Hi, I've got a new one for you. Our wholesale customer supplies two big gift and wellness chains, and wants a small wheeled robot that roams over the back of someone lying face down and massages them, with nobody steering. It should stroke the skin at 40 to 50 mm/s and give a shake you can feel, somewhere between 40 and 70 Hz. It should also tickle with a pair of soft nylon strands sweeping round at 15 to 25 turns a minute. We buy the strands in: 2 g the pair, with ends that plug into a 1.6 mm hole. It has to climb 30 degrees and turn back by itself where the body slopes away. People doze under it, so aim for 50 dB(A) or less at half a metre.

Leaving out the strands, keep it inside 145 x 110 x 100 mm and 400 g with cells. It runs on ordinary AA cells, four hours to a set, and the cell cover must need a tool. Expect skin grease, long hair and curious fingers: if somebody holds a wheel or whatever swings the strands, nothing may break or pinch hard. The treads get grubby, so they must come off by hand for washing.

Volume is 20,000 a year. The chains reopen the price every spring, so I want to start at 14 euros ex works and still have something to give. That means few different tools, and bought parts we can get quoted again elsewhere. We're a plastics moulder with a small assembly line. Our tool room builds moulds with two slides at most, and the line has a single soldering bench, so don't plan on soldering all the way down it.

The designer's answer:

**A light thing on a soft slope**

I take 330 g with cells as the working mass. On a 30 degree slope the pull is 0.33 x 9.81 x 0.5 = 1.6 N. Wheels of 25.8 mm radius then need 1.6 x 25.8 / 2 = 21 mN m a side. Steering costs more. A steered axle needs a linkage and another actuator, so I let the two sides run at different speeds and skid round. With the axles 66 mm apart and the treads touching about 84 mm apart, a turn on the spot at a friction of 1 takes 3.24 x 33 / 84 x 25.8 = 33 mN m a side. Turning while climbing adds up to about 50 mN m, but only for seconds.

A back is also round. Over a curve of 100 mm radius, skin rises about 9 mm between the treads, so I put the belly 14.8 mm up. That leaves room for the cells low down between the axles, where they help against tipping.

**How many cells, how many motors**

I want 3 V at the motors all the way through a set. Two cells fall below that almost at once. Four cells side by side need a bay about 61 mm wide, and the gears on the wheel axles leave only 48 mm between their tips. Three fit, lying across the body in a bay that just clears those gears. At 1.4 W and a mean of about 3.6 V over their life they give 0.39 A, or 1.6 Ah in four hours, which is near the limit of an alkaline AA at that current.

A motor for each wheel would add two motors at 22 g each, and two more reversing bridges. One motor a side driving only one wheel would leave the other dragging in every turn. So each side has one motor that drives both its wheels through a symmetrical row of gears. The motor is a flat 300-size can, 24.4 x 12.3 mm, a common type that several makers can quote for. It gives 0.48 mN m at 2,830 rpm.

At 45 mm/s a wheel turns at 16.7 rpm, so I need roughly 150 to 1, which leaves some speed in hand. A gear pair on the motor shaft would be the noisiest mesh in the train, so the first stage is a 1 mm square rubber belt from a 5.8 to a 15.8 mm pulley. Three 9:34 gear stages follow: 2.72 x 3.78³ = 147. At 60% efficiency the side gets 0.48 x 147 x 0.6 = 42 mN m continuously. That is twice the climb, and enough for the turn on the flat.

The price talks shape this train. One compound gear, 34 teeth with a 9-tooth pinion, serves at every stage and also as idler, even where its pinion does nothing. With the strand drive that makes 17 gears from one mould. The far drive unit is the near one turned half round, so case and lid need one mould each. Gears are moulded acetal on fixed steel pins, and cases are ABS with 1.2 mm walls.

**Fingers on the wheels**

A stalled motor could put 2.5 x 147 x 0.6 = 220 mN m into the train, and all of it into one wheel if the other is off the skin. Each wheel therefore has a slip clutch inside its output gear: four round noses on spring arms, in a ring of shallow vees. Greased, it should slip at about 65 mN m, which is 2.5 N at the tread. The tooth load is then 65 / 8.5 = 7.6 N. The last 9-tooth pinion takes the same load on a 2 mm face. With a form factor of about 0.23 that is 7.6 / (2 x 0.5 x 0.23) = 33 MPa, which acetal carries for the moment of a slip. Dry, at 100 mN m, it is 51 MPa, three times a second while a wheel is held, so the teeth's fatigue must be worked out before release.

The treads are silicone rings with 31 soft fins, stretched over a notched bead on the wheel. To free a wheel you press its smooth outer disc in by 1.3 mm. Two blades on the disc spread a two-legged latch that holds the wheel on a 5 mm hexagon. A screw would be cheaper, but it needs a tool.

**Shake and tickle**

The shake needs no gearing. A third motor of the same type stands upright on the roof of the cell bay, with a brass half disc on its shaft, 11.5 mm in radius and 2 mm thick. Its unbalance is about 17 g mm, so at 2,830 rpm it pulls with 17e-6 x 296² = 1.5 N. With the shaft upright this force stays level, and the wheels are not bounced off the skin.

The strands must sweep clear of the wheels, so they sit on a knob at the crown. A 030-size motor drives it through four 9:34 stages, 204 to 1. Another detent clutch slips at about 20 mN m, or 1.3 N at the end of the knob's stubs, so the motor never has to give more than 20 / (204 x 0.6) = 0.16 mN m. It runs at 3,200 rpm per volt unloaded, and loses 6,000 rpm for each mN m. At 2 V the strands would near 31 rpm when running light, so the controller holds the motor at a mean of 1.4 V. That gives 4,480 / 204 = 22 rpm light, and (4,480 - 0.16 x 6,000) / 204 = 17 rpm just before the clutch slips.

Three clutch arms that all trailed the drive would need about 33 mN m when the knob is twisted ahead of it, and more when dry. So there are four, 0.85 mm thick, and two lead and two trail whichever way the knob is forced. A leading arm would wedge only if the detent's flank and the friction came to about 60 degrees together. Here they make 16.5 + 14 = 31, even dry. A raised rim stands inside the knob's neck to keep hair from the turning socket. The knob snaps in, and pulls out by hand.

**Shell, board and leads**

The body is an ABS tub and dome with 2 mm walls and lapped joints. The two end panels have pegs that locate in the tub, and black polycarbonate strips are trapped at the joint. Two slides make the tub's four axle holes and the collars round them, which is all the tool room allows. Five screws close the shell from below. One long post from the dome could not be cored, and a solid one would leave a sink mark on the polished face. So the tub carries tubes 21 to 22 mm long, and short hollow posts come down to meet them.

One U-shaped board lies on the drive units and opens round the vibrator. It carries the controller, the tilt sensor, the motor transistors, two tactile switches and a slotted light sensor for each side. The encoder disc gives 20 x 3.78 = 76 pulses per wheel turn, one for every 2.1 mm of travel, and that holds the pace as the cells run down.

Motor leads have plugs, because of the single soldering bench. If boards come in populated and motors with their leads on, only the contact springs and the two cell leads are soldered there, before the tub moves on. Wheel motors use 2 mm pitch plugs, the vibrator and strand motor 1.25 mm, and the cells a three-pole plug, so none fits another kind's socket. The cell leads run in channels over the drive units and then through a fork on the bay's roof.

The drive units are built on their own and lowered into the tub. Vibrator and board follow. The dome, with its keys and strand drive, is plugged in while held above the tub, then screwed down. Wheels, cells and knob go on last. The cell door hooks in on three tongues, and has a catch and an M2 screw into a brass insert.

**Against the list**

- **Size:** met, 128 x 96 x 89 mm with the knob, against 145 x 110 x 100.
- **Mass:** 330 g estimated against 400 g, to be weighed.
- **Pace:** met at 45 mm/s against 40 to 50, held by the encoders.
- **Climbing 30 degrees:** met on torque. Grip on greasy skin, which must reach tan 30 = 0.58, is to be tested, and the fins changed if it falls short. I estimate the centre of gravity at 37 mm up, so it tips lengthwise at about 40 degrees, and the controller is to turn it back once the tilt sensor reads 35.
- **Turning back:** to be tested. The control program isn't in the model yet, and must tell tilt from a shake of 1.5 / 0.33 = 4.5 m/s².
- **Shake:** 47 Hz at the motor's rated load and about 58 Hz unloaded, so 40 to 70 Hz is met. To be measured. Whether 17 / 330 = 0.05 mm each way is felt must be tried; if not, the weight must grow.
- **Strands:** they fit the 1.6 mm bores, and sweep at 17 to 22 rpm against 15 to 25, with their motor held at 1.4 V, so met. To be measured.
- **Noise:** to be tested. If it's over 50 dB(A), the vibrator's rigid strap needs a soft mount.
- **Four hours:** the sum above, with shake and strands taking turns, leaves little margin. To be tested on real cells; if they fall short, both must also rest between turns.
- **Cell cover:** met, by the screw.
- **Washable treads:** met, the wheels come off by hand.
- **Held wheel or knob:** the clutches should slip first, but their torque is an estimate, so to be tested. Dry, I expect a wheel to slip nearer 100 mN m, or 4 N at the tread. The knob's clutch slips both ways, like the wheels'.
- **Hair and grease:** to be tested, and the weakest point. Each wheel stem runs in an unsealed hole with 0.7 mm all round. A seal would cost torque and four more parts. Hair wound on a 9 mm stem is pulled with 65 / 4.5 = 14 N before the clutch slips, or 100 / 4.5 = 22 N if that is dry, so the tub has a fixed collar round each stem. It covers the 2 to 5 mm that would otherwise turn in the open, and stops 0.7 mm short of the wheel. A hair can still find that gap, so the collars must be tested with long hair before release. If hair gets in, each stem needs that seal.
- **Price:** not costed. The shared gear, the doubled drive unit and the three like motors serve it. But 29 moulded shapes aren't few tools: some must merge or share moulds. Costs, and second makes for the plugs, must come before any offer.

Some other points stay open. There is no isolating switch, so the sleeping controller draws a little from the cells; how much must be worked out. Two plugs of the same kind would still fit each other's sockets, and swapped wheel motors would answer to the wrong encoders, so each robot needs a test run, and its plugs need marking. The compound gears run so close together that their gate marks must be trimmed flush.

design.py (build123d, millimetres) builds the pieces and their assembly, and ends with product, the parts list, where each made piece names the folder of its shop programs. Its other words: bodies: what moves as one, the first standing still; joins: how the copies of a body hold; joints: a tree, each at 0 in the pose drawn; holds_by: the pair that keeps a setting, or hand, or load; couples: gears, screws, belts and cables; rolls: how it runs on the floor; cables: drawn only; order: each copy with the way it comes from, and how far; show: about six seconds of the product at work; along: threaded on before the wire is fixed; flexes: a piece that bends as the hinge; yearly: how many are made in a year; spec: the ratings, loads, sizes and flows of such a product; drives: what moves each axis; tools: tool points with their payload. Part 1 of 3:

FILE: design.py
"""A four-wheeled back massage robot: two belt-and-gear drive units, a vibrator and a top rotor in an egg-shaped shell."""

import collections
import functools
import math

from build123d import *


# ---------------------------------------------------------------- the body
BELLY, CROWN = 14.8, 78.3
# A quarter of the widest line, from nose to flank: x, y, z; x, y of the flat belly's edge; 0 on the nose to 1 on the flank.
WAIST = [(64, 0, 41, 35, 0, 0), (62.9, 9.5, 41, 34.9, 6.5, 0), (59.5, 18.5, 41, 34.6, 12.5, 0), (54, 26.5, 42, 34, 18, 0.1), (46.5, 33, 45.5, 32.5, 23, 0.45),
         (36, 36.6, 51, 28, 25.8, 0.9), (24.5, 38.2, 55.1, 20, 26.8, 1), (12.3, 39.2, 57.5, 10, 27, 1), (0, 39.5, 58.3, 0, 27, 1)]
# From the belly's edge up to the widest line: share of the way out, share of the way up.
NOSE = [(0, 0), (0.16, 0.008), (0.33, 0.045), (0.49, 0.115), (0.63, 0.21), (0.75, 0.325), (0.86, 0.47), (0.94, 0.63), (0.987, 0.81)]
FLANK = [(0, 0), (0.16, 0.003), (0.32, 0.02), (0.44, 0.06), (0.52, 0.125), (0.6, 0.235), (0.72, 0.395), (0.86, 0.6), (0.96, 0.81)]
DOME = [0, 14, 27, 39, 50, 60, 69, 77, 84]  # degrees round the dome's ellipse
RINGS = 36
WALL, LAP, SEAM, LIP = 2.0, 0.95, 0.1, 1.2  # wall; outer layer of the half-lap joints; gap; height of the lips
DRAFT, SEAT = 0.6, 0.03  # degrees; what a drafted seat gains at its root
LEAN = 3  # degrees, on the edges of a window at which the mould's halves shut on each other
INSIDE_R, OUTSIDE_R = 0.6, 1.8  # where the thin walls of gearboxes and cell bay meet
ARCH_TOP, ARCH_END = 58.3, (52, 41.4)
STRIP_TIP, STRIP_UPPER, STRIP_LOWER = (54.6, 41.4), [(59.5, 44.1), (65, 46.4)], [(59, 38.1), (65, 36.6)]
STRIP_CENTRE, STRIP_BACK = 23, 37.9  # the strip's inner face is an arc about this x
STRIP_RIBS = [-38, -20, -5, 5, 20, 38]  # degrees round that arc
PANEL_CENTRE, PANEL_ARC = -110, 159.6  # the end panel's edge, seen from below
PEG, PEG_D, PEG_BORE, PEG_TOP = (55, 12), 3.1, 1.0, 30.5  # the end panel's hollow pegs
BAND, GROOVE_W, GROOVE_DEPTH = [(11.3, 57), (22.6, 79)], 0.4, 0.2  # the two seam lines across the dome
# Pins, posts and screw wells inside the shell
RIM_PIN, RIM_PIN_D = (11, 35.9), 1.4
POST, MID_POST, POST_D = (43.3, 17), (15.2, 0), 4.0
TOWER_D, TOWER_TOP, MID_TOWER_TOP, TOWER_FLOOR, TOWER_BORE = 7.2, 23.5, 36.3, 2.0, 4.8
# No core pin reaches the dome through a 40 mm post, and a solid one would sink it: the lower half of each is a tube on the tub
TUBE_D, TUBE_L = 4.4, 22
PILOT, CLEAR, BOSS_D = 1.6, 2.3, 4.2  # for 2 mm tapping screws
SMALL_PILOT, SMALL_CLEAR = 1.35, 2.0  # for 1.7 mm tapping screws

# ---------------------------------------------------------------- cell bay, for three IEC LR6 (AA) cells
CELL_D, CELL_L, CELL_PITCH, CELL_Z = 14.3, 50.3, 14.6, 23.8
BAY_X, BAY_Y, BAY_TOP, BAY_WALL, BAY_END, BAY_FOOT_R = 22.1, 26, 31.3, 1.3, 29.35, 2.4
PLATE_Y, PLATE_T, PLATE_W, PLATE_H, SLOT_W = 27.15, 0.4, 11, 9.2, 1.15
DIMPLE_D, DIMPLE_H, EYE, EYE_D, TAB_W = 2.4, 0.6, (3, 7.4), 1.0, 2.6
PLATE_BARB, PLATE_BARB_AT, PLATE_NOTCH = 0.08, -2.4, 0.5
SPRING_D, SPRING_WIRE, SPRING_FREE = 4.4, 0.4, 6.3
SPRING_L = 2 * PLATE_Y - DIMPLE_H - CELL_L
DOOR_X, DOOR_Y, DOOR_T, DOOR_GAP = 23.0, 29.1, 1.5, 0.2
TONGUES, TONGUE_W, TONGUE_Z, TONGUE_END = [-7.3, 0, 7.3], 4.0, 17.6, 30.5
CATCH_W, CATCH_Y, CATCH_Z, CATCH_BARB, CATCH_BARB_W, CATCH_WINDOW, GRIP_W, GRIP_TOP = 7.0, 31.0, 24.6, 1.0, 1.5, 20, 3.0, 17.1
DOOR_SCREW, DOOR_TAB_Z = (-9, 30.4), 18.0
INSERT_D, INSERT_L, INSERT_TOP = 3.0, 3, 22.6  # M2 heat-set insert for the door's screw
CRADLES = [-16, 0, 16]

# ---------------------------------------------------------------- wheels; along the axle, sizes count from the body's middle plane
AXLE_X, AXLE_Z, AXLE_HOLE = 33, 25.8, 10.2
FINS, FIN_TIP, FIN_ROOT, POCKET_D, WEB_R = 31, 0.7, 18.4, 1.8, 24.9
TYRE_IN, TYRE_OUT, DRUM_R, DRUM_TOP, DRUM_WALL = 40.8, 47.2, 15.5, 45, 1.2
DISC_R, DISC_Z, DISC_RIM, WHEEL_OUT, DISC_GAP = 17, 46.3, 47.5, 48, 0.25
DISC_TRAVEL = DISC_Z - DRUM_TOP
BEAD_R, BEAD_Z, TYRE_KEYS, TYRE_KEY_D, TYRE_GRIP = 17, (42.2, 43.4), 8, 2.4, 0.4  # the notched bead that holds the tyre, and how far this is stretched
TYRE_LIP, TYRE_RELIEF = 0.25, 0.4  # the tyre's groove, and its well behind a lip, clear the gate marks on bead and disc
STEM_D, STEM_TIP, STEM_ROOT = 9, 25.9, 36.5
STEM_GUARD_D, STEM_GUARD_END = 12.6, 36.2  # the tub's fixed collar round each stem, which keeps hair off it
# The wheel's catch: a hexagon with a groove all round, a latch with two hooks, and two blades on the disc that spread them
HEX, HEX_END, HEX_PLAY, NECK_R, LEDGE = 5.0, 31.2, 0.06, 2.0, 30
SLOT_END, SLOT_X, SLOT_Y, SHOULDER = 27.7, 1.62, 4.75, 35.5
LATCH_D, LATCH_Z, LATCH_T, LATCH_WINDOW, LEG_W, HOOK, HOOK_RAKE = 10.4, 40.5, 1.1, 2.15, 3.0, 0.4, 0.08
LEG_TIP, LEG_IN, LEG_OUT, RAMP = 28.2, 3.2, 4.45, (33.1, 31.7)
BLADE_X, BLADE_Y, BLADE_TIP, BLADE_BARB, BLADE_BARB_W, SKIRT_L, SKIRT_GAP = (0.55, 1.45), 3.1, 32.6, 0.55, 1.8, 2.7, 6
DISC_SPRING_D, DISC_SPRING_WIRE, DISC_SPRING_FREE = 8.6, 0.5, 8
DISC_SPRING_L = DISC_Z - LATCH_Z - LATCH_T

# ---------------------------------------------------------------- gears
MODULE, WHEEL_TEETH, PINION_TEETH, PINION_SHIFT, BACKLASH = 0.5, 34, 9, 0.3, 0.1  # the backlash comes off the wheels
GEAR_W, PINION_L, LEVEL, END_PLAY = 2.0, 4.2, 2.4, 0.2
MESH, IDLER_MESH, STAGE = 10.88, 17.0, WHEEL_TEETH / PINION_TEETH
PIN_D, AXLE_PIN_D, PIN_GRIP, PIN_BOSS_D = 1.5, 2.0, 2.8, 3.32
RUN, PIN_RUN, PRESS, KNURL = 0.2, 0.1, 0.03, 0.03  # running play in plastic, and on a ground pin; interference in acetal; how far the ridges stand out on the motor shafts
PIN_PRESS, AXLE_PRESS = 0.01, 0.02  # light push fits in ABS; every pin is shut in at both ends
BELT, SMALL_PULLEY, BIG_PULLEY, PULLEY_W, PULLEY_POCKET = 1.0, 5.8, 15.8, 3.0, 1.5  # square belt; pitch diameters
GATE_R, TRACK_W, TRACK_DEPTH = 6.9, 1.8, 0.25  # the gate mark on the big pulley's rim, and its track in the case's floor
ENCODER_D, ENCODER_T, ENCODER_CAP, ENCODER_SLOTS = 15.2, 1.0, 0.9, 20
CLUTCH_R, DETENTS, DETENT_DEPTH, DETENT_FLANK, NOSE_R = 6.4, 12, 0.28, 16.5, 0.7
ARM_R, JOURNAL_D, OUTPUT_W = 6.2, 6.6, 3.2
ARM_TIP, ARM_TAPER, ARM_GAP, ARM_FILLET, SPOKE_W = 0.8, 1.2, 1.2, 0.5, 2.0  # the wheel clutches' spring arms


def polar(r, degrees, centre=(0, 0)):
    return centre[0] + r * math.cos(math.radians(degrees)), centre[1] + r * math.sin(math.radians(degrees))


def bearing_of(a, b):
    return math.degrees(math.atan2(b[1] - a[1], b[0] - a[0]))


def between(a, b, reach, hand=1):
    """The place that lies `reach` from both a and b: where a gear meshes with two others."""
    return polar(reach, bearing_of(a, b) + hand * math.degrees(math.acos(math.dist(a, b) / 2 / reach)), a)


# ---------------------------------------------------------------- drive unit: x along the body, y up, z outward from the middle plane
ROW = 43.5
MIDDLE, BLACK, WHITE, OUTPUT = (0, ROW), (MESH, ROW), (2 * MESH, ROW), (AXLE_X, AXLE_Z)
IDLER = between(WHITE, OUTPUT, IDLER_MESH)
MOTOR_AT, MOTOR_TURN = (36.3, 35.8), 110
CASE_WALL, CASE_TOP, CASE_ARCH, CASE_END, CASE_FOOT = 1.2, 54.5, 32.9, 47.6, 21
MOTOR_FACE, MID_FACE, SPLIT, LEG_FACE, LID_FACE = 12.6, 15.7, 20.9, 25.7, 29.7
BELT_STEP, POST_STEP, HOOD_END, LEG_T = 0.7, 40.7, 43.3, 1.1
PULLEY_AT, FIRST_LEVEL, OUTPUT_AT = 14.1, 17.3, 21.1
LEVELS = [FIRST_LEVEL + k * LEVEL for k in range(3)]
CASE_SCREW, CASE_SCREW_SEAT, END_SCREW = (30.4, 51.2), 17.7, (-43.8, 31.6)
BOARD_LUGS = [(-2.6, 18), (-23.5, 18), (35.6, 15)]  # x, z
LEAD_X, LEAD_GAP = 18, 1.1  # the channel across the top, for a cell lead
EAR, EAR_Y, EAR_T, FOOT_T = (15.5, 32.6), 51, 2.0, 1.4
FOOT_Y = TOWER_TOP + TUBE_L - FOOT_T
# Each gear pin: where, the level of its lower end, its length, where the case's boss ends, where the lid's begins.
GEAR_PINS = [(MIDDLE, 13.9, 12, 17.1, 23.7), (BLACK, 11.3, 18, 13.9, 27.0), ((-BLACK[0], ROW), 16.7, 12, 19.5, 26.1),
             *[((s * x, y), 18.1, 12, 21.9, 28.5) for s in (1, -1) for x, y in (WHITE, IDLER)]]
AXLE_PIN_AT, AXLE_PIN_L = 15.8, 14

# ---------------------------------------------------------------- motors
CAN_D, CAN_L, CAN_BOSS_D, CAN_SCREWS, SHAFT_D, SHAFT_L = 24.4, 12.3, 6.2, 16, 2.0, 6.0  # 300 size
SMALL_D, SMALL_FLATS, SMALL_L, SMALL_BOSS_D, SMALL_SHAFT_D, SMALL_SHAFT_L = 15.5, 12, 18.6, 4.0, 1.5, 4.6  # 030 size
SMALL_EDGE_R = 0.7  # the drawn can's edge

# ---------------------------------------------------------------- vibrator
VIBRATOR_FACE, VIBRATOR_TURN, STRAP_TURN = 49.3, -20, 30
STRAP_T, STRAP_W, STRAP_R, STRAP_BEND, STRAP_SPAN, STRAP_DROP, STRAP_HOLE = 0.6, 6, 10.6, 0.6, 12.6, 9.3, 16.8
WEIGHT_R, WEIGHT_HUB, WEIGHT_T, WEIGHT_Z = 11.5, 3.2, 2.0, 52.8

# ---------------------------------------------------------------- top rotor
ROTOR_MOTOR, ROTOR_ZIGZAG = (-36, -8.2), 3.2
THIRD = (-math.sqrt(MESH**2 - ROTOR_ZIGZAG**2), -ROTOR_ZIGZAG)
SECOND = (THIRD[0] - math.sqrt(MESH**2 - 4 * ROTOR_ZIGZAG**2), ROTOR_ZIGZAG)
FIRST = between(ROTOR_MOTOR, SECOND, MESH)
TRAY_FLOOR, TRAY_STEP_X, TRAY_STEP, TRAY_RIM, HOOD_X, HOOD_TOP, ROTOR_EAR_T, SLEEVE_L = 57.4, -8.5, 62.2, 65.3, -25.5, 71.3, 1.0, 7
SLEEVE_PLAY, SLEEVE_CORNER = 0.13, ((-50, -28.9), (-20, 0))
ROTOR_LEVELS = [58.9 + k * LEVEL for k in range(4)]
TRAY = [(10.8, -4.5), (10.8, 4.5), (4.5, 10.8), (-14, 13.9), (-29, 13.9), (-40.7, 7.2), (-40.7, -10.2), (-37.4, -13.9), (-5, -13.9), (4.5, -10.8)]
ROTOR_EARS = [(9.5, 9.5), (9.5, -9.5), (-26, 16.3), (-26, -16.3)]
ROTOR_PINS = [(FIRST, 56.2, 10), (SECOND, 58.4, 12), (THIRD, 60.2, 12)]
ROTOR_GEAR_W, ROTOR_PIVOT_D, SOCKET_D, SOCKET_LEDGE, SOCKET_TOP = 3.0, 2.6, 8.4, 69.05, 79.6
ARM_T, ARM_W, ARM_SPAN, LOBE = 0.85, 1.9, 45, 15  # the rotor's slip clutch; degrees from root to nose, and across half a lobe
COLLAR_D, COLLAR_T, COLLAR_SEAT, COLLAR_RIM_D, COLLAR_RIM_H = 19.2, 1.05, 77.0, 16, 1.1
COLLAR_RELIEF_D, COLLAR_RELIEF = 12, 0.5  # the counterbore in the seat, for the collar's gate mark
KNOB_R, KNOB_H, KNOB_Z, KNOB_WALL, NECK_D = 14.2, 4.6, 83.7, 1.3, 19.6
KNOB_STEM, KNOB_FORK, KNOB_TIP, KNOB_LEG_T, KNOB_BARB, KNOB_BARB_W = (3.5, 5.4), 76.4, 67.4, 1.2, 0.45, 2.4  # the knob's stem
KNOB_RIM = 2.35
KNOB_CROWN = (KNOB_R**2 + KNOB_H**2 - 2 * KNOB_R * KNOB_RIM) / (2 * (KNOB_H - KNOB_RIM))
STUB_D, STUB_END, STRAND_D, KNOB_PEG = 5.3, 15.2, 1.6, 6
KNOB_PAD, KNOB_PAD_X, KNOB_PAD_H = (5.2, 7), 4.4, 0.35

# ---------------------------------------------------------------- keys, both on the far flank: the near one is plain
KEY, KEY_L, KEY_W, KEY_PROUD, KEY_GAP, LENS_WALL = (9, 22.5), 11, 6.2, 0.7, 0.25, 1.4
KEY_EYES, KEY_EYE_R, KEY_FLANGE, KEY_Z, LENS_Z, LENS_T = [(2.7, 28.9), (17.4, 17.3)], 2.35, 2.3, 63.6, 65, 1.2
KEY_ARM_W, KEY_RING_D = 1.1, 4.2

# ---------------------------------------------------------------- board
BOARD_Z, BOARD_T, BOARD_X, BOARD_Y, BOARD_SLOT, BOARD_CORNER, BOARD_HOLE = 57.0, 1.2, (-15, 38.6), 33, 14.6, 9.5, 2.2
BOARD_TOP = BOARD_Z + BOARD_T
BOARD_SCREWS = [(-BOARD_LUGS[0][0], BOARD_LUGS[0][1]), (-BOARD_LUGS[1][0], BOARD_LUGS[1][1]), (BOARD_LUGS[0][0], -BOARD_LUGS[0][1]), (BOARD_LUGS[2][0], -BOARD_LUGS[2][1])]
SWITCH, SWITCH_BODY, SWITCH_H, SWITCH_TRAVEL, KEY_PLAY = 6.0, 3.5, 5.0, 0.25, 0.3
SENSOR_Y = LEVELS[1] + GEAR_W + PINION_L - ENCODER_T / 2
SOCKETS = {"near motor": ((BOARD_X[1], -7.5), 0), "cells": ((BOARD_X[1], 1), 0), "vibrator": ((BOARD_X[1], 9.5), 0),
           "rotor motor": ((BOARD_X[0], -19), 180), "far motor": ((BOARD_X[0], -26.5), 180)}
POLES = {name: 3 if name == "cells" else 2 for name in SOCKETS}  # the cells' plug is too wide for a motor's socket
Series = collections.namedtuple("Series", "pitch deep high plug_out setback tail hole")
PH, PICOBLADE = Series(2.0, 7.6, 4.8, 2.0, 6.25, 3.4, 0.75), Series(1.25, 5.5, 3.5, 1.2, 4.45, 2.3, 0.5)  # JST PH; Molex PicoBlade
SERIES = {name: PICOBLADE if name in ("vibrator", "rotor motor") else PH for name in SOCKETS}  # a one-way motor's plug fits no bridge's socket, nor the other way round

# ---------------------------------------------------------------- what holds the leads
WIRE_D, WIRE_BEND, FERRITE_D, FERRITE_BORE, FERRITE_L = 0.9, 3, 6, 3, 8
GUARD_X, GUARD_Y, GUARD_TOP, GUARD_T = -19.4, (-15, 12), 55.8, 1.25  # the wall between the loose leads and the weight
FERRITES = [((GUARD_X - FERRITE_D / 2, -2.5, 52.5), (0, -1, 0)), ((GUARD_X - FERRITE_D / 2, -10.9, 43.5), (0, 0, 1))]  # middle and axis of each sleeve
COMB, COMB_W, COMB_SLOT, COMB_TOP = (22.4, 1), 7, 47, 51.5  # a fork that grips the leads of cells and vibrator, well under the sockets' pins

CORNERS = [(sx * POST[0], sy * POST[1]) for sx in (1, -1) for sy in (1, -1)]
UP = (Align.CENTER, Align.CENTER, Align.MIN)


# ================================================================ features that many pieces share
def boss(at, d, root, tip, draft=1.0, mode=Mode.ADD):
    """A round boss or hole along z, d across at its tip and wider by the draft toward its root."""
    wide = d / 2 + abs(tip - root) * math.tan(math.radians(draft))
    with Locations((*at, min(root, tip))):
        if draft:
            Cone(*((wide, d / 2) if tip > root else (d / 2, wide)), abs(tip - root), align=UP, mode=mode)
        else:
            Cylinder(d / 2, abs(tip - root), align=UP, mode=mode)


def hole(at, d, mouth, end, lead=0.0):
    """A cored hole along z, with a lead-in at its mouth."""
    way = math.copysign(1, end - mouth)
    boss(at, d, mouth, end, 0, Mode.SUBTRACT)
    if lead:
        boss(at, d - 0.2, mouth, mouth + way * (lead + 0.1), 45, Mode.SUBTRACT)


def block(x, y, z, mode=Mode.ADD):
    """A box between the given limits."""
    with Locations((sum(x) / 2, sum(y) / 2, sum(z) / 2)):
        Box(abs(x[1] - x[0]), abs(y[1] - y[0]), abs(z[1] - z[0]), mode=mode)


def drafted(outline, root, tip, draft=DRAFT, mode=Mode.ADD, radius=0.0):
    """Extrudes an outline from the level root to the level tip, narrowing by the draft; the radius rounds the tip's edges."""
    with BuildPart() as upright:
        extrude(outline, amount=abs(tip - root), taper=draft)
        if radius:
            fillet(upright.faces().sort_by(Axis.Z)[-1].edges(), radius)
    solid = upright.part if tip > root else upright.part.mirror(Plane.XY)
    add(solid.translate((0, 0, root)), mode=mode)


def stepped(points, rim, step_x, floors, depth=0.0, span=None):
    """A rounded tray as one solid, `depth` inside its outer face: from the level rim down to two floors, before and beyond step_x."""
    edge, hollow, way = OUTSIDE_R - depth, INSIDE_R + depth, math.copysign(1, floors[0] - floors[1])
    floors = [z + depth for z in floors]
    step = [(step_x + way * (depth + (rim - z) * math.tan(math.radians(DRAFT))), z) for z in floors]
    with BuildPart() as tray:
        with BuildSketch(Plane.XZ) as side:
            Polygon((-60, rim), (-60, floors[0]), *step, (60, floors[1]), (60, rim), align=None)
            for x, z in step:
                fillet(side.vertices().sort_by_distance((x, z, 0))[0], edge + 0.1 if z == min(floors) else hollow)
        extrude(amount=60, both=True)
        drafted(contour(points, depth, span), rim, min(floors) - 1, mode=Mode.INTERSECT)
        across = tray.edges().filter_by(Axis.Y).filter_by_position(Axis.X, step_x - 3, step_x + 3)
        fillet([e for e in tray.edges() - across if e.bounding_box().max.Z < rim - 0.1], edge)
    return tray.part


def edges_at(part, z, x=(-99, 99), y=(-99, 99)):
    """A part's level edges at the height z that lie within the spans x and y."""
    within = lambda box: all(min(span) <= a and b <= max(span) for a, b, span in zip(box.min, box.max, (x, y, (z - 0.01, z + 0.01))))
    return [edge for edge in part.edges() if within(edge.bounding_box())]


def oblong(x, y, radius=0.0):
    with BuildSketch() as outline:
        with Locations((sum(x) / 2, sum(y) / 2)):
            Rectangle(abs(x[1] - x[0]), abs(y[1] - y[0]))
        if radius:
            fillet(outline.vertices(), radius)
    return outline.sketch


def contour(points, inset=0.0, x=None, radius=0.0):
    """A polygon, moved in by inset, cut down to the span x, its corners rounded."""
    with BuildSketch() as outline:
        Polygon(*points, align=None)
        if x:
            add(oblong(x, (-99, 99)), mode=Mode.INTERSECT)
        if inset:
            offset(amount=-inset, kind=Kind.INTERSECTION)
        if radius:
            fillet(outline.vertices(), radius)
    return outline.sketch


def stadium(at, length, width):
    with BuildSketch() as outline:
        with Locations(at):
            SlotOverall(length, width)
    return outline.sketch


def hexagon(flats):
    with BuildSketch() as outline:
        RegularPolygon(flats / 2, 6, major_radius=False)
    return outline.sketch


def turned(profile, mode=Mode.ADD):
    """Revolves the (radius, z) corners about z."""
    with BuildSketch(Plane.XZ) as section:
        Polygon(*profile, align=None)
    revolve(section.sketch, Axis.Z, mode=mode)


def prism_along(plane, points, start, end, mode=Mode.ADD):
    """Extrudes a polygon that is drawn on a side plane from one offset to another."""
    with BuildSketch(plane.offset(start)) as section:
        Polygon(*points, align=None)
    extrude(section.sketch, amount=end - start, dir=plane.z_dir, mode=mode)


def mirrored(half):
    """A whole outline, counter-clockwise, from its right half given from the top down."""
    return [(-x, y) for x, y in half] + half[::-1]


@functools.cache
def teeth(count, shift=0.0):
    """A spur gear's outline, 20 degrees pressure angle, with a tooth on +x."""
    pitch, pressure = MODULE * count / 2, math.radians(20)
    base, root, tip = pitch * math.cos(pressure), pitch - MODULE * (1.25 - shift), pitch + MODULE * (1 + shift)
    involute = lambda a: math.tan(a) - a
    thick = MODULE * (math.pi / 2 + 2 * shift * math.tan(pressure)) - (0 if shift else BACKLASH)
    half = lambda r: math.degrees(thick / 2 / pitch + involute(pressure) - involute(math.acos(min(base / r, 1))))
    foot = root if base - root < 0.2 else base
    with BuildSketch() as outline:
        with BuildLine():
            for k in range(count):
                a = k * 360 / count
                for s in (-1, 1):
                    ThreePointArc(*[polar(r, a + s * half(r)) for r in (foot, foot + 0.45 * (tip - foot), tip)])
                    if foot > root:
                        Line(polar(root, a + s * half(root)), polar(foot, a + s * half(foot)))
                Line(polar(tip, a - half(tip)), polar(tip, a + half(tip)))
                Line(polar(root, a + half(root)), polar(root, a + 360 / count - half(root)))
        make_face()
    return outline.sketch


def toothed(count, bottom, top):
    drafted(teeth(count, PINION_SHIFT if count == PINION_TEETH else 0.0), bottom, top, 0)


# ================================================================ the skin, from which shell, tub, panels and strips are cut
@functools.cache
def meridian(x, y, z, edge_x, edge_y, flank):
    """Evenly spaced points from the belly's edge over the widest line to the crown."""
    shares = [(a + (c - a) * flank, b + (d - b) * flank) for (a, b), (c, d) in zip(NOSE, FLANK)]
    points = [Vector(edge_x + (x - edge_x) * u, edge_y + (y - edge_y) * u, BELLY + (z - BELLY) * v) for u, v in shares]
    points += [Vector(x * c, y * c, z + (CROWN - z) * s) for c, s in (polar(1, t) for t in DOME)]
    points[-1] = Vector(points[-1].X, points[-1].Y, CROWN - 0.16)
    curve = Edge.make_spline(points, tangents=[Vector(x - edge_x, y - edge_y, 0).normalized(), Vector(-x, -y, 3).normalized()], scale=False)
    return [curve @ (k / RINGS) for k in range(RINGS + 1)]


@functools.cache
def skin(depth=0.0):
    """The body as one solid, `depth` inside its outer face: a loft through rings of four like quarters."""
    grid = [meridian(*row) for row in WAIST]
    grid = [[Vector(p.X, -p.Y, p.Z) for p in grid[1]], *grid, [Vector(-p.X, p.Y, p.Z) for p in grid[-2]]]
    rings = []
    for j in range(RINGS + 1):
        quarter = []
        for before, line, after in zip(grid, grid[1:], grid[2:]):
            normal = (after[j] - before[j]).cross(line[j + 1] - line[j - 1]).normalized() if 0 < j < RINGS else Vector(0, 0, 1 if j else -1)
            quarter.append(line[j] - normal * depth)
        edges = []
        for sx, sy, way in ((1, 1, 1), (-1, 1, -1), (-1, -1, 1), (1, -1, -1)):
            ends = [Vector(0, way * sy * quarter[1].Y, 0), Vector(-way * sx * quarter[-2].X, 0, 0)]
            edges.append(Edge.make_spline([(sx * p.X, sy * p.Y, p.Z) for p in quarter][::way], ends[::way], parameters=list(range(len(quarter))), scale=False))
        rings.append(Wire(edges))
    return Solid.make_loft(rings)


@functools.cache
def above(strip_edge, lift=0.0):
    """All that lies above the joint line: the arch, and at the ends the "upper" or "lower" edge of the dark strips."""
    curve = [STRIP_TIP, *{"upper": STRIP_UPPER, "lower": STRIP_LOWER}[strip_edge]]
    with BuildPart() as region:
        with BuildSketch(Plane.XZ.shift_origin((0, 0, lift))):
            with BuildLine():
                ThreePointArc((-ARCH_END[0], ARCH_END[1]), (0, ARCH_TOP), ARCH_END)
                for s in (1, -1):
                    Line((s * ARCH_END[0], ARCH_END[1]), (s * STRIP_TIP[0], STRIP_TIP[1]))
                    ThreePointArc(*[(s * x, z) for x, z in curve])
                    Polyline((s * curve[-1][0], curve[-1][1]), (s * 120, curve[-1][1]), (s * 120, 140))
                Line((-120, 140), (120, 140))
            make_face()
        extrude(amount=90, both=True)
    return region.part


@functools.cache
def nose_zone(gap=0.0):
    """What lies beyond the end panel's edge, at +x."""
    with BuildPart() as zone:
        block((40, 70), (-45, 45), (10, 62))
        boss((PANEL_CENTRE, 0), 2 * (PANEL_ARC + gap), 65, 5, 1, Mode.SUBTRACT)
    return zone.part


def both_ends(solid):
    return [solid, solid.rotate(Axis.Z, 180)]


def flip(point, s):
    return s * point[0], s * point[1]


def key_places():
    return [((s * KEY[0], KEY[1]), [(s * x, y) for x, y in KEY_EYES]) for s in (1, -1)]


def towers():
    """Each shell screw's place, the top of its well, and the top of its tube: two of these end under a drive unit's foot."""
    return [((x, y), TOWER_TOP, TOWER_TOP + TUBE_L - (FOOT_T if x * y > 0 else 0)) for x, y in CORNERS] + [(MID_POST, MID_TOWER_TOP, MID_TOWER_TOP + TUBE_L)]


# ================================================================ shell
def hollow_boss(at, d, pilot, tip):
    """It hangs from the dome and is cored right up to it, so that only a thin ring meets the polished wall."""
    boss(at, d, CROWN, tip, DRAFT)
    boss(at, pilot + 0.1 - 2 * (CROWN - tip) * math.tan(math.radians(DRAFT)), tip, CROWN, DRAFT, Mode.SUBTRACT)


def make_top_shell():
    lens_top = LENS_Z + LENS_T
    with BuildPart() as posts:
        for at, well, _ in towers():
            hollow_boss(at, POST_D, PILOT, well + TUBE_L)
        add(skin(LAP), mode=Mode.INTERSECT)
    with BuildPart() as gusset:
        drafted(oblong((POST_D / 2 - 0.5, 6), (-0.69, 0.69)), 66, 56, 0.55)
        prism_along(Plane.XZ, [(3, 54), (7, 54), (7, 68)], -1, 1, Mode.SUBTRACT)
    with BuildPart() as fittings:
        for x, y in CORNERS:
            sx, sy = math.copysign(1, x), math.copysign(1, y)
            for turn in (90 - 90 * sx, 90 * sy):
                with Locations(Pos(x, y) * Rot(Z=turn)):
                    add(gusset.part)
        boss((0, 0), SOCKET_D + 3.2, CROWN, HOOD_TOP + 2.2)
        boss((0, 0), COLLAR_D, CROWN, COLLAR_SEAT - 1.4)
        for at in ROTOR_EARS:
            hollow_boss(at, POST_D, PILOT, TRAY_RIM + ROTOR_EAR_T)
        for at in (at for _, eyes in key_places() for at in eyes):
            hollow_boss(at, BOSS_D - 0.5, SMALL_PILOT, lens_top)
        for at in ((sx * RIM_PIN[0], sy * RIM_PIN[1]) for sx in (1, -1) for sy in (1, -1)):
            hollow_boss(at, RIM_PIN_D + 2.2, RIM_PIN_D + 0.1, ARCH_TOP - 2)
    with BuildPart() as room:
        add(skin(WALL))
        add(fittings.part, mode=Mode.SUBTRACT)
    with BuildPart() as rebate:
        add(skin(LAP))
        add(above("upper", LIP + 2 * SEAM), mode=Mode.SUBTRACT)
    with BuildPart() as seams:
        for s in (1, -1):
            prism_along(Plane.XZ, [(s * (x + dx), z) for dx, line in ((0, BAND), (GROOVE_W, BAND[::-1])) for x, z in line], -45, 45)
        add(skin(GROOVE_DEPTH), mode=Mode.SUBTRACT)
    with BuildPart() as shell:
        add(skin())
        add(above("upper", SEAM), mode=Mode.INTERSECT)
        add(room.part, mode=Mode.SUBTRACT)
        add(rebate.part, mode=Mode.SUBTRACT)
        add(seams.part, mode=Mode.SUBTRACT)
        add(posts.part)
        with BuildPart(mode=Mode.SUBTRACT):
            boss((0, 0), COLLAR_D + 0.2, COLLAR_SEAT, CROWN + 1, 0)
            boss((0, 0), COLLAR_RELIEF_D, COLLAR_SEAT - COLLAR_RELIEF, CROWN, 0)
            boss((0, 0), SOCKET_D + 0.8, HOOD_TOP, CROWN, 0)
            for at in ROTOR_EARS[2:]:
                boss(at, PILOT, TRAY_RIM, TRAY_RIM + 5.6, 0)
            for key, eyes in key_places():
                drafted(stadium(key, *[v + 2 * (KEY_GAP + LENS_WALL + SEAM) for v in (KEY_L, KEY_W)]), lens_top, CROWN, 0)
                boss(eyes[0], SMALL_PILOT, lens_top - 1, KEY_Z + 6.5, 0)
            for sx in (1, -1):
                for sy in (1, -1):
                    boss((sx * RIM_PIN[0], sy * RIM_PIN[1]), RIM_PIN_D + 0.2, ARCH_TOP, ARCH_TOP + 3, 0)
    return shell.part


def contact_spans(s):
    """Where the single and the double contact lie along x, at the bay's far (1) or near (-1) end."""
    return [(s * (CELL_PITCH - PLATE_W / 2), s * (CELL_PITCH + PLATE_W / 2)), (-s * (CELL_PITCH + PLATE_W / 2), s * PLATE_W / 2)]


def tongue_span(x, more=0.0):
    return x - TONGUE_W / 2 - DOOR_GAP - more, x + TONGUE_W / 2 + DOOR_GAP + more


@functools.cache
def from_inside():
    """Openings from above: a notch in which each end contact's solder tab stands free, and a ledge for each of the door's tongues."""
    with BuildPart() as openings:
        for s in (1, -1):
            tab = CELL_PITCH - EYE[0]
            drafted(oblong((s * (tab - 3.4), s * (tab + 2.6)), (s * (BAY_Y - 1.5), s * (BAY_END + 0.7))), BAY_TOP + BAY_WALL + 1, CELL_Z + PLATE_H / 2 - 0.2, LEAN)
        for x in TONGUES:
            drafted(oblong(tongue_span(x, 0.1), (-TONGUE_END - 0.6, -DOOR_Y - 0.05)), BAY_TOP + BAY_WALL + 1, TONGUE_Z - 0.1)
    return openings.part


@functools.cache
def door_pockets():
    """Openings from below, for the door's tongues, catch and screw tab."""
    foot, top = BELLY - 1, CATCH_Z + 2.7
    wide = CATCH_W / 2 + DOOR_GAP + (top - foot) * math.tan(math.radians(LEAN))
    with BuildPart() as openings:
        for x in TONGUES:
            drafted(oblong(tongue_span(x), (-DOOR_Y - DOOR_GAP - 0.15, -PLATE_Y)), BELLY, TONGUE_Z + 1.6)
            drafted(oblong((x - 3.2, x + 3.2), (-PLATE_Y - 0.2, 1 - BAY_Y)), BELLY, TONGUE_Z + 1.6)
        with BuildPart():
            prism_along(Plane.YZ, [(DOOR_Y - 0.1, foot), (36, foot), (36, CATCH_WINDOW), (CATCH_Y + CATCH_BARB + 0.1, CATCH_WINDOW), (CATCH_Y + DOOR_GAP, CATCH_Z),
                                   (CATCH_Y - 0.4, CATCH_Z), (CATCH_Y - 0.6, top), (DOOR_Y + 0.04, top)], -CATCH_W, CATCH_W)
            drafted(oblong((-wide, wide), (BAY_Y, 40)), foot, top, LEAN, Mode.INTERSECT)
        block((DOOR_SCREW[0] - 2.9, DOOR_SCREW[0] + 2.9), (PLATE_Y + PLATE_T, 36), (BELLY - 1, DOOR_TAB_Z))
    return openings.part


def lead_holders():
    """On the bay's roof: the guard wall, with a cradle for the lying ferrite and a seat for the upright one, and the fork for the leads at the other end."""
    (lying, _), (upright, _) = FERRITES
    edge, r, root = -BAY_X - BAY_WALL + 0.2, FERRITE_D / 2 + 0.05, BAY_TOP - INSIDE_R
    with BuildPart() as holders:
        drafted(oblong((GUARD_X - 0.2, GUARD_X + GUARD_T + 0.25), GUARD_Y), BAY_TOP + 0.5, GUARD_TOP, 0.55)
        for y in (lying[1] - 1.5, lying[1] + 2.5):
            drafted(oblong((edge, GUARD_X + 0.5), (y - 0.8, y + 0.8)), root, lying[2] - 1.5, 0.55)
        drafted(oblong((edge, GUARD_X + 0.5), (upright[1] - r - 1.3, upright[1] + r + 1.3)), root, upright[2] + FERRITE_L / 4, 0.55)
        with Locations(Pos(*lying) * Rot(X=90)):
            Cylinder(r - 0.07, FERRITE_L + 1, mode=Mode.SUBTRACT)
        boss(upright[:2], FERRITE_D - 0.04, upright[2] + FERRITE_L / 2, upright[2] - FERRITE_L / 2, 0, Mode.SUBTRACT)
        boss(upright[:2], FERRITE_D - 1.2, upright[2], root, DRAFT, Mode.SUBTRACT)
        drafted(oblong((COMB[0] - 0.85, COMB[0] + 0.85), (COMB[1] - COMB_W / 2, COMB[1] + COMB_W / 2)), root, COMB_TOP, 0.55)
        drafted(oblong((COMB[0] - 2, COMB[0] + 2), (COMB[1] - WIRE_D - 0.02, COMB[1] + WIRE_D + 0.02)), COMB_TOP, COMB_SLOT, 0.55, Mode.SUBTRACT)
    return holders.part


def bay_housing():
    """The cell bay from outside: it flares into the tub's floor, and its roof carries the vibrator's ring and bosses and the middle screw's well."""
    x, y, floor, roof = BAY_X + BAY_WALL + 0.1, BAY_END + 0.1, BELLY + WALL - 0.1, BAY_TOP + BAY_WALL
    with BuildPart() as housing:
        block((-x - 3, x + 3), (-y - 3, y + 3), (BELLY - 1, floor))
        drafted(oblong((-x, x), (-y, y), OUTSIDE_R + 0.4), floor, roof, radius=OUTSIDE_R)
        fillet(edges_at(housing, floor, (-x - 1, x + 1), (-y - 1, y + 1)), BAY_FOOT_R)
        boss(MID_POST, TOWER_D, BAY_TOP, MID_TOWER_TOP)
        boss((0, 0), 18.4, BAY_TOP, VIBRATOR_FACE - CAN_L)
        boss((0, 0), 15.8, VIBRATOR_FACE - CAN_L, roof, mode=Mode.SUBTRACT)
        for s in (1, -1):
            boss(polar(s * STRAP_HOLE, STRAP_TURN), BOSS_D, BAY_TOP, VIBRATOR_FACE - STRAP_DROP)
        fillet(edges_at(housing, roof, (-20, 20), (-20, 20)), INSIDE_R)
    return housing.part


def make_tub():
    roof, ledge, rim = BAY_TOP + BAY_WALL, BELLY + DOOR_T, DOOR_Y + DOOR_GAP
    mouth = 0.09  # the slots' draft centres each contact at its upper edge
    with BuildPart() as fittings:
        add(bay_housing())
        for at in CORNERS:
            boss(at, TOWER_D, BELLY, TOWER_TOP)
        boss(DOOR_SCREW, 2 * INSERT_D, BELLY, INSERT_TOP)
        add(lead_holders())
        drafted(oblong((-CATCH_W / 2, CATCH_W / 2), (CATCH_Y, 36)), BELLY, CATCH_Z)
        for s in (1, -1):
            for t in (1, -1):
                boss((s * EAR[0], t * EAR[1]), BOSS_D - 0.2, BELLY, EAR_Y, 0.5)
                drafted(oblong((s * EAR[0] - 0.75, s * EAR[0] + 0.75), (t * EAR[1], t * 42)), AXLE_Z, EAR_Y - 1, 0.5)
                drafted(oblong((s * EAR[0] - 1.2, s * EAR[0] + 1.2), (t * (BAY_END - OUTSIDE_R), t * EAR[1])), ledge, roof - 0.3)
                drafted(oblong((s * RIM_PIN[0] - 0.9, s * RIM_PIN[0] + 0.9), (t * (RIM_PIN[1] - 1), t * 42)), AXLE_Z + 8, ARCH_TOP + 3, 0.5)
                boss((s * PEG[0], t * PEG[1]), PEG_D + 2.3, BELLY, PEG_TOP + 1.3)
            for a in STRIP_RIBS:
                with Locations(Rot(Z=90 - 90 * s) * Pos(STRIP_CENTRE, 0) * Rot(Z=a)):
                    with Locations((STRIP_BACK, 0, 0)):
                        add(strip_rib())
    with BuildPart() as room:
        add(skin(WALL))
        add(fittings.part, mode=Mode.SUBTRACT)
    with BuildPart() as lap:
        add(above("lower"))
        add(both_ends(nose_zone()))
        add(skin(LAP + SEAM), mode=Mode.SUBTRACT)
    with BuildPart() as strip_seat:
        block((ARCH_END[0] - 0.4, 70), (-40, 40), (30, 50))
        add(above("lower", -LIP - SEAM), mode=Mode.INTERSECT)
        boss((STRIP_CENTRE, 0), 2 * (STRIP_BACK - 0.3), 30, 50, mode=Mode.SUBTRACT)
    with BuildPart() as bay:
        drafted(oblong((-BAY_X - 0.15, BAY_X + 0.15), (-BAY_Y, BAY_Y), INSIDE_R + 0.2), BELLY + 1, BAY_TOP, 0.55, radius=INSIDE_R)
        drafted(oblong((-DOOR_X - DOOR_GAP, DOOR_X + DOOR_GAP), (-rim, rim), 1), BELLY - 1, ledge, 0)
        for s in (1, -1):
            for a, b in map(sorted, contact_spans(s)):
                drafted(oblong((a + 1, b - 1), (s * (BAY_Y - 1), s * (PLATE_Y + PLATE_T + mouth))), BELLY, CELL_Z + PLATE_H / 2, 0.55)
                for edge, inward in ((a, 1), (b, -1)):
                    drafted(oblong((edge - inward * mouth, edge + inward * 2.3), (s * (PLATE_Y - mouth), s * (PLATE_Y + SLOT_W))), BELLY, CELL_Z + PLATE_H / 2, 0.55)
        add(from_inside())
        add(door_pockets())
        for y in CRADLES:
            add(cradle().moved(Location((0, y, 0))), mode=Mode.SUBTRACT)
    with BuildPart() as collars:
        for s in (1, -1):
            for t in (1, -1):
                with Locations(Pos(s * AXLE_X, 0, AXLE_Z) * Rot(X=-90 * t)):
                    with Locations((0, 0, STEM_TIP)):
                        Cone(STEM_GUARD_D / 2 + 0.15, STEM_GUARD_D / 2, STEM_GUARD_END - STEM_TIP, align=UP)
        add(skin(LAP), mode=Mode.SUBTRACT)  # nothing stands inside the wall, where the drive units are lowered
    with BuildPart() as tub:
        add(skin())
        add(above("lower", LIP), mode=Mode.SUBTRACT)
        add(room.part, mode=Mode.SUBTRACT)
        add(lap.part, mode=Mode.SUBTRACT)
        add(both_ends(strip_seat.part), mode=Mode.SUBTRACT)
        add(bay.part, mode=Mode.SUBTRACT)
        add(collars.part)
        with BuildPart():
            for at, well, top in towers():
                boss(at, TUBE_D, well - 0.5, top, 0.55)
        with BuildPart(mode=Mode.SUBTRACT):
            for at, well, top in towers():
                boss(at, TOWER_BORE, BAY_TOP - 0.5 if at == MID_POST else BELLY, well - TOWER_FLOOR)
                boss(at, CLEAR - 0.1, well - TOWER_FLOOR - 1, top + 0.5, 0.55)
            boss(DOOR_SCREW, CLEAR, DOOR_TAB_Z - 0.5, INSERT_TOP, 0)
            boss(DOOR_SCREW, INSERT_D, INSERT_TOP - INSERT_L, INSERT_TOP, 0)
            boss(DOOR_SCREW, INSERT_D + 0.3, roof + 1, INSERT_TOP, DRAFT)
            for s in (1, -1):
                boss(polar(s * STRAP_HOLE, STRAP_TURN), PILOT, roof + 1.2, VIBRATOR_FACE, 0)
                for t in (1, -1):
                    boss((s * EAR[0], t * EAR[1]), PILOT, EAR_Y - 7, EAR_Y + 1, 0)
                    boss((s * PEG[0], t * PEG[1]), PEG_D + 0.04, BELLY, PEG_TOP + 0.2, DRAFT)
                    with Locations(Pos(s * AXLE_X, 0, AXLE_Z) * Rot(X=-90 * t)):
                        with Locations((0, 0, STEM_TIP)):
                            Cone(AXLE_HOLE / 2, AXLE_HOLE / 2 + 0.1, 12, align=UP)
                    with Locations(Pos(s * AXLE_X, t * (OUTPUT_AT + OUTPUT_W / 2), AXLE_Z) * Rot(X=90)):
                        Cylinder(MODULE * (WHEEL_TEETH + 2) / 2 + 0.5, OUTPUT_W + 1, arc_size=90, rotation=(0, 0, -135), align=(Align.MIN, Align.MIN, Align.CENTER))
        with BuildPart():
            for s in (1, -1):
                for t in (1, -1):
                    boss((s * RIM_PIN[0], t * RIM_PIN[1]), RIM_PIN_D, ARCH_TOP - 1, ARCH_TOP + 2.5, 0)
    return tub.part


@functools.cache
def strip_rib():
    """A gusset that stands behind the dark strip; its origin is under the strip's inner face."""
    with BuildPart() as rib:
        drafted(oblong((-7, 5), (-0.85, 0.85)), BELLY + 4, ARCH_END[1] - 3, 0.55)
        prism_along(Plane.XZ, [(-2, 42), (-8, 22), (-8, 42)], -2, 2, Mode.SUBTRACT)
    return rib.part


@functools.cache
def cradle():
    """Two cusps under the bay's roof that keep the three cells apart."""
    with BuildPart() as rib:
        for s in (1, -1):
            drafted(oblong((s * CELL_PITCH / 2 - 5, s * CELL_PITCH / 2 + 5), (-0.8, 0.8)), BAY_TOP + 0.5, CELL_Z + 3.6, 1)
        with Locations(*[Pos(k * CELL_PITCH, 0, CELL_Z) * Rot(X=90) for k in (-1, 0, 1)]):
            Cylinder(CELL_D / 2 + 0.35, 3, mode=Mode.SUBTRACT)
    return rib.part


def make_end_panel():
    with BuildPart() as room:
        add(skin(LAP))
        for s in (1, -1):
            with BuildPart(mode=Mode.SUBTRACT):
                boss((PEG[0], s * PEG[1]), PEG_D, BELLY, PEG_TOP, DRAFT)
                boss((PEG[0], s * PEG[1]), PEG_BORE, PEG_TOP, BELLY + 3, DRAFT, Mode.SUBTRACT)
    with BuildPart() as panel:
        add(nose_zone(SEAM))
        add(above("lower"), mode=Mode.SUBTRACT)
        add(skin(), mode=Mode.INTERSECT)
        add(room.part, mode=Mode.SUBTRACT)
    return panel.part


def make_dark_strip():
    with BuildPart() as flange:
        block((ARCH_END[0] - 0.2, 70), (-40, 40), (30, 55))
        add(above("lower", -LIP), mode=Mode.INTERSECT)
        add(above("upper", LIP), mode=Mode.SUBTRACT)
        add(skin(LAP + SEAM), mode=Mode.INTERSECT)
    with BuildPart() as strip:
        with BuildSketch(Plane.XZ):
            with BuildLine():
                tip = (STRIP_TIP[0] + 0.2, STRIP_TIP[1] + SEAM / 2)
                for middle, end in (STRIP_UPPER, [(x, z + SEAM) for x, z in STRIP_LOWER]):
                    ThreePointArc(tip, middle, end)
                Line(STRIP_UPPER[1], (STRIP_LOWER[1][0], STRIP_LOWER[1][1] + SEAM))
            make_face()
        extrude(amount=40, both=True)
        add(skin(), mode=Mode.INTERSECT)
        add(flange.part)
        with BuildPart(mode=Mode.SUBTRACT):
            for root in (30, 52):
                boss((STRIP_CENTRE, 0), 2 * (STRIP_BACK - 0.1), root, ARCH_END[1])
    return strip.part


def make_cell_door():
    top, side = BELLY + DOOR_T, Plane.YZ
    with BuildPart() as door:
        drafted(oblong((-DOOR_X, DOOR_X), (-DOOR_Y, DOOR_Y), 0.8), BELLY, top, 0)
        chamfer(door.faces().sort_by(Axis.Z)[0].edges(), 0.3)
        for y in (CRADLES[0], CRADLES[-1]):
            block((-BAY_X + 1, BAY_X - 1), (y - 0.5, y + 0.5), (top, CELL_Z - CELL_D / 2))
        for x in TONGUES:
            prism_along(side, [(-DOOR_Y + 1.2, top), (-DOOR_Y + 1.2, TONGUE_Z + 1.1), (-TONGUE_END + 0.4, TONGUE_Z + 1.1), (-TONGUE_END, TONGUE_Z + 0.6), (-TONGUE_END, TONGUE_Z), (-DOOR_Y, TONGUE_Z), (-DOOR_Y, top)], x - TONGUE_W / 2, x + TONGUE_W / 2)
        prism_along(side, [(DOOR_Y - 1, BELLY), (DOOR_Y, BELLY), (CATCH_Y, BELLY + 0.8), (CATCH_Y, CATCH_Z + 2.3), (CATCH_Y - 0.7, CATCH_Z + 2.3), (CATCH_Y - 1, CATCH_Z + 0.6),
                           (CATCH_Y - 1.1, top + 0.4), (CATCH_Y - 1.5, top), (DOOR_Y - 1, top)], -CATCH_W / 2, CATCH_W / 2)
        prism_along(side, [(CATCH_Y, BELLY + 0.8), (CATCH_Y + 0.9, BELLY + 1.7), (CATCH_Y + 0.9, GRIP_TOP), (CATCH_Y, GRIP_TOP)], -GRIP_W / 2, GRIP_W / 2)  # a lip for the fingernail
        for start in (-CATCH_W / 2, CATCH_W / 2 - CATCH_BARB_W):
            prism_along(side, [(CATCH_Y, CATCH_Z - 0.15), (CATCH_Y + CATCH_BARB, CATCH_Z + 0.6), (CATCH_Y + CATCH_BARB, CATCH_Z + 0.8), (CATCH_Y, CATCH_Z + 2.3)], start, start + CATCH_BARB_W)
        drafted(oblong((DOOR_SCREW[0] - 2.7, DOOR_SCREW[0] + 2.7), (PLATE_Y + PLATE_T + 0.15, DOOR_SCREW[1] + 2.1), 0.8), top - 0.5, DOOR_TAB_Z, 0)
        block((DOOR_SCREW[0] - 3, DOOR_SCREW[0] + 3), (DOOR_Y, 36), (BELLY, DOOR_TAB_Z - 1.3), Mode.SUBTRACT)
        hole(DOOR_SCREW, 4.0, BELLY, DOOR_TAB_Z - 1.3)
        hole(DOOR_SCREW, CLEAR, BELLY, DOOR_TAB_Z)
    return door.part


def contact_outline(cells):
    """A plate for one or two cells, counter-clockwise. Each side is a barb that bites into its slot; a single plate has a solder tab."""
    top, far = PLATE_H / 2, (cells - 1) * CELL_PITCH
    side = [(PLATE_W / 2 - PLATE_NOTCH, -top), (PLATE_W / 2 - PLATE_NOTCH, PLATE_BARB_AT), (PLATE_W / 2 + PLATE_BARB, PLATE_BARB_AT), (PLATE_W / 2 - 0.1, top - 1), (PLATE_W / 2 - PLATE_NOTCH, top)]
    tab = [(TAB_W / 2, top), (TAB_W / 2, EYE[1] + 0.8), (TAB_W / 2 - 0.5, EYE[1] + 1.3)] if cells == 1 else []
    return [(far + x, y) for x, y in side] + [(x - EYE[0], y) for x, y in tab] + [(-x - EYE[0], y) for x, y in tab[::-1]] + [(-x, y) for x, y in side[::-1]]

def contact(cells):
    """z = 0 is the plate's back, and the origin is on the first cell's axis. A dimple meets a plus pole, or centres a spring."""
    with BuildPart() as plate:
        drafted(contour(contact_outline(cells)), 0, PLATE_T, 0)
        for k in range(cells):
            boss((k * CELL_PITCH, 0), DIMPLE_D, PLATE_T, PLATE_T + DIMPLE_H, 45)
            boss((k * CELL_PITCH, 0), DIMPLE_D, 0, DIMPLE_H, 45, Mode.SUBTRACT)
        if cells == 1:
            hole((-EYE[0], EYE[1]), EYE_D, 0, PLATE_T)
    return plate.part


def make_bridge_contact():
    return contact(2)


def make_end_contact():
    return contact(1)


def coil(d, wire, length):
    with BuildPart() as spring:
        boss((0, 0), d, 0, length, 0)
        hole((0, 0), d - 2 * wire, 0, length)
    return spring.part


def make_contact_spring():
    return coil(SPRING_D, SPRING_WIRE, SPRING_L)


# ================================================================ wheels
def tyre_keys(d, mode):
    for k in range(TYRE_KEYS):
        boss(polar(BEAD_R, (k + 0.5) * 360 / TYRE_KEYS), d, *BEAD_Z, 0, mode)


def hub_bore():
    """The hexagon socket; the disc's barbs catch under its end."""
    with BuildPart() as bore:
        drafted(hexagon(HEX + HEX_PLAY + 0.6), STEM_TIP, STEM_TIP + 0.35, 45)
        drafted(hexagon(HEX + HEX_PLAY), STEM_TIP, HEX_END, 0)
        drafted(hexagon(HEX + HEX_PLAY), HEX_END, SHOULDER)
    return bore.part


def hub_slot(reach=SLOT_Y):
    """The way for the latch's legs and the disc's blades; it opens in two windows of the stem."""
    with BuildPart() as slot:
        drafted(oblong((-SLOT_X, SLOT_X), (-reach, reach)), LATCH_Z, SLOT_END, 0.55)
    return slot.part


def make_wheel_hub():
    """The closed ring at the stem's tip takes the torque; it and the two cheeks keep the wheel square on its hexagon."""
    stem, seat, inner, floor = STEM_D / 2, LATCH_D / 2 + 0.1, DRUM_R - DRUM_WALL, STEM_ROOT + 2
    with BuildPart() as hub:
        with BuildSketch(Plane.XZ):
            with BuildLine():
                Polyline((stem, STEM_ROOT), (stem - 0.1, STEM_TIP + 0.3), (stem - 0.4, STEM_TIP), (0, STEM_TIP), (0, floor), (stem - 0.3, floor), (stem - 0.3, LATCH_Z),
                         (seat, LATCH_Z), (seat, LATCH_Z + 0.6), (seat + 0.3, LATCH_Z + 0.9), (seat + 1.1, LATCH_Z + 0.9), (seat + 1.2, floor + 1))
                ThreePointArc((seat + 1.2, floor + 1), (10, floor + 2.2), (inner - 0.05, TYRE_IN + 0.8))
                Polyline((inner - 0.05, TYRE_IN + 0.8), (inner, DRUM_TOP - 0.3), (inner + 0.3, DRUM_TOP), (DRUM_R - 0.3, DRUM_TOP), (DRUM_R, DRUM_TOP - 0.3), (DRUM_R, BEAD_Z[1]),
                         (BEAD_R, BEAD_Z[1]), (BEAD_R, BEAD_Z[0]), (DRUM_R, BEAD_Z[0]), (DRUM_R, TYRE_IN - 0.4))
                ThreePointArc((DRUM_R, TYRE_IN - 0.4), (9.5, STEM_ROOT + 2.6), (stem, STEM_ROOT))
            make_face()
        revolve()
        tyre_keys(TYRE_KEY_D, Mode.SUBTRACT)
        add([hub_bore(), hub_slot()], mode=Mode.SUBTRACT)
        prism_along(Plane.XZ, [(0, floor - 2.6), (SLOT_X + 0.5, floor), (-SLOT_X - 0.5, floor)], -BLADE_BARB_W, BLADE_BARB_W, Mode.SUBTRACT)
    return hub.part


def latch_throat():
    """The inner face of a leg, from the washer over the ramp to the hook."""
    flat = HEX / 2 + HEX_PLAY
    return [(LEG_IN + 0.08, LATCH_Z), (LEG_IN, RAMP[0]), (flat, RAMP[1]), (flat, LEDGE - 0.1 - HOOK_RAKE)]


def make_wheel_latch():
    """Two spring legs on a washer. Their hooks lock behind the hexagon's head, whichever way the wheel goes on; they are raked back, so that a pull can't cam them out."""
    (root, _), *_, (flat, _) = latch_throat()
    lock = LEDGE - 0.1
    leg = [*latch_throat(), (HEX / 2 - HOOK, lock), (HEX / 2 - HOOK, lock - 0.4), (flat + 0.3, LEG_TIP), (LEG_OUT - 0.7, LEG_TIP), (LEG_OUT - 0.12, RAMP[0]), (LEG_OUT, LATCH_Z)]
    with BuildPart() as latch:
        for s in (1, -1):
            prism_along(Plane.YZ, [(s * y, z) for y, z in leg], -LEG_W, LEG_W)
        drafted(oblong((-LEG_W / 2, LEG_W / 2), (-LATCH_D, LATCH_D)), LATCH_Z, LEG_TIP, 0.55, Mode.INTERSECT)
        boss((0, 0), LATCH_D, LATCH_Z, LATCH_Z + LATCH_T, 0)
        block((-LATCH_WINDOW, LATCH_WINDOW), (-root, root), (LATCH_Z, LATCH_Z + LATCH_T), Mode.SUBTRACT)
    return latch.part


def make_disc_spring():
    return coil(DISC_SPRING_D, DISC_SPRING_WIRE, DISC_SPRING_L)


def make_wheel_disc():
    """The smooth disc is the release button: pressed in with 6 N, its blades run down the latch's ramps, edge on, and lift the hooks 0.3 clear."""
    skirt, (inside, outside) = DRUM_R - DRUM_WALL - 0.15, BLADE_X
    with BuildPart() as disc:
        with BuildSketch(Plane.XZ):
            with BuildLine():
                TangentArc((0, WHEEL_OUT), (DISC_R - 0.4, DISC_RIM), tangent=(1, 0))
                TangentArc((DISC_R - 0.4, DISC_RIM), (DISC_R, DISC_RIM - 0.45), tangent=(1, -0.06))
                Polyline((DISC_R, DISC_RIM - 0.45), (DISC_R, DISC_Z), (skirt, DISC_Z), (skirt, DISC_Z - SKIRT_L + 0.3), (skirt - 0.3, DISC_Z - SKIRT_L), (skirt - 0.9, DISC_Z - SKIRT_L),
                         (skirt - 0.9, DISC_Z), (0, DISC_Z), (0, WHEEL_OUT))
            make_face()
        revolve()
        block((-SKIRT_GAP / 2, SKIRT_GAP / 2), (-DISC_R, DISC_R), (BLADE_TIP, DISC_Z), Mode.SUBTRACT)
        for s in (1, -1):
            prism_along(Plane.YZ, mirrored([(BLADE_Y, DISC_Z), (BLADE_Y, BLADE_TIP + 0.4), (BLADE_Y - 0.2, BLADE_TIP)]), *sorted((s * inside, s * outside)))
            prism_along(Plane.XZ, [(s * outside, SHOULDER), (s * (outside + BLADE_BARB), SHOULDER), (s * (outside + BLADE_BARB), SHOULDER - 0.4), (s * outside, SHOULDER - 1.8)], -BLADE_BARB_W / 2, BLADE_BARB_W / 2)
    return disc.part


def make_tyre():
    pitch, well, groove, bore = 360 / FINS, DISC_R + DISC_GAP, BEAD_R + TYRE_RELIEF, DRUM_R - TYRE_GRIP
    tip_half = math.degrees(FIN_TIP / 2 / AXLE_Z)
    with BuildPart() as web:
        prism_along(Plane.XZ, [(DRUM_R, TYRE_IN - 1), (AXLE_Z, TYRE_IN - 1), (AXLE_Z, TYRE_IN + 1), (DRUM_R, TYRE_IN + 3.9)], -4, 4)
        Cylinder(WEB_R, 2 * WHEEL_OUT, rotation=(0, 0, 180), mode=Mode.INTERSECT)
    with BuildPart() as pockets:
        with BuildSketch(Plane.XY.offset(TYRE_IN - 0.5)) as pocket:
            with BuildLine():
                mouth = polar(AXLE_Z + 0.4, pitch / 2 - tip_half + 0.08)
                root = (FIN_ROOT + 0.8 * POCKET_D / 2, POCKET_D / 2)
                Polyline(root, mouth, (mouth[0], -mouth[1]), (root[0], -root[1]))
                ThreePointArc(root, (FIN_ROOT, 0), (root[0], -root[1]))
            make_face()
        extrude(amount=TYRE_OUT - TYRE_IN + 1)
        add(web.part, mode=Mode.SUBTRACT)
    with BuildPart() as tyre:
        with BuildSketch(Plane.XZ):
            with BuildLine():
                Polyline((AXLE_Z, TYRE_IN + 1.6), (AXLE_Z, TYRE_IN + 0.4), (AXLE_Z - 0.4, TYRE_IN), (bore, TYRE_IN), (bore, BEAD_Z[0]), (groove, BEAD_Z[0]), (groove, BEAD_Z[1]),
                         (bore, BEAD_Z[1]), (bore, DRUM_TOP - 0.3), (well + TYRE_RELIEF, DRUM_TOP - 0.3), (well + TYRE_RELIEF, TYRE_OUT - 2 * TYRE_LIP),
                         (well, TYRE_OUT - TYRE_LIP), (well, TYRE_OUT), (DISC_R + 0.8, TYRE_OUT))
                ThreePointArc((DISC_R + 0.8, TYRE_OUT), (22.6, TYRE_OUT - 1.5), (AXLE_Z, TYRE_IN + 1.6))
            make_face()
        revolve()
        add([pockets.part.rotate(Axis.Z, (k + 0.5) * pitch) for k in range(FINS)], mode=Mode.SUBTRACT)
        tyre_keys(TYRE_KEY_D - 0.04, Mode.ADD)
    return tyre.part


# ================================================================ drive unit
CASE = mirrored([(38, CASE_TOP), (CASE_END, 46), (CASE_END, 31.5), (36.6, CASE_FOOT), (27, CASE_FOOT), (24.1, 24), (24.1, CASE_ARCH)])
HOOD = mirrored([(38, CASE_TOP), (HOOD_END, 49.8), (HOOD_END, 35.5), (40.5, CASE_ARCH)])


def cross_holes(places, d, start, end):
    """Holes that run along y through lugs at (x, z); a slide forms them."""
    for x, z in places:
        with Locations(Pos(x, start, z) * Rot(X=-90)):
            Cylinder(d / 2, end - start, align=UP, mode=Mode.SUBTRACT)
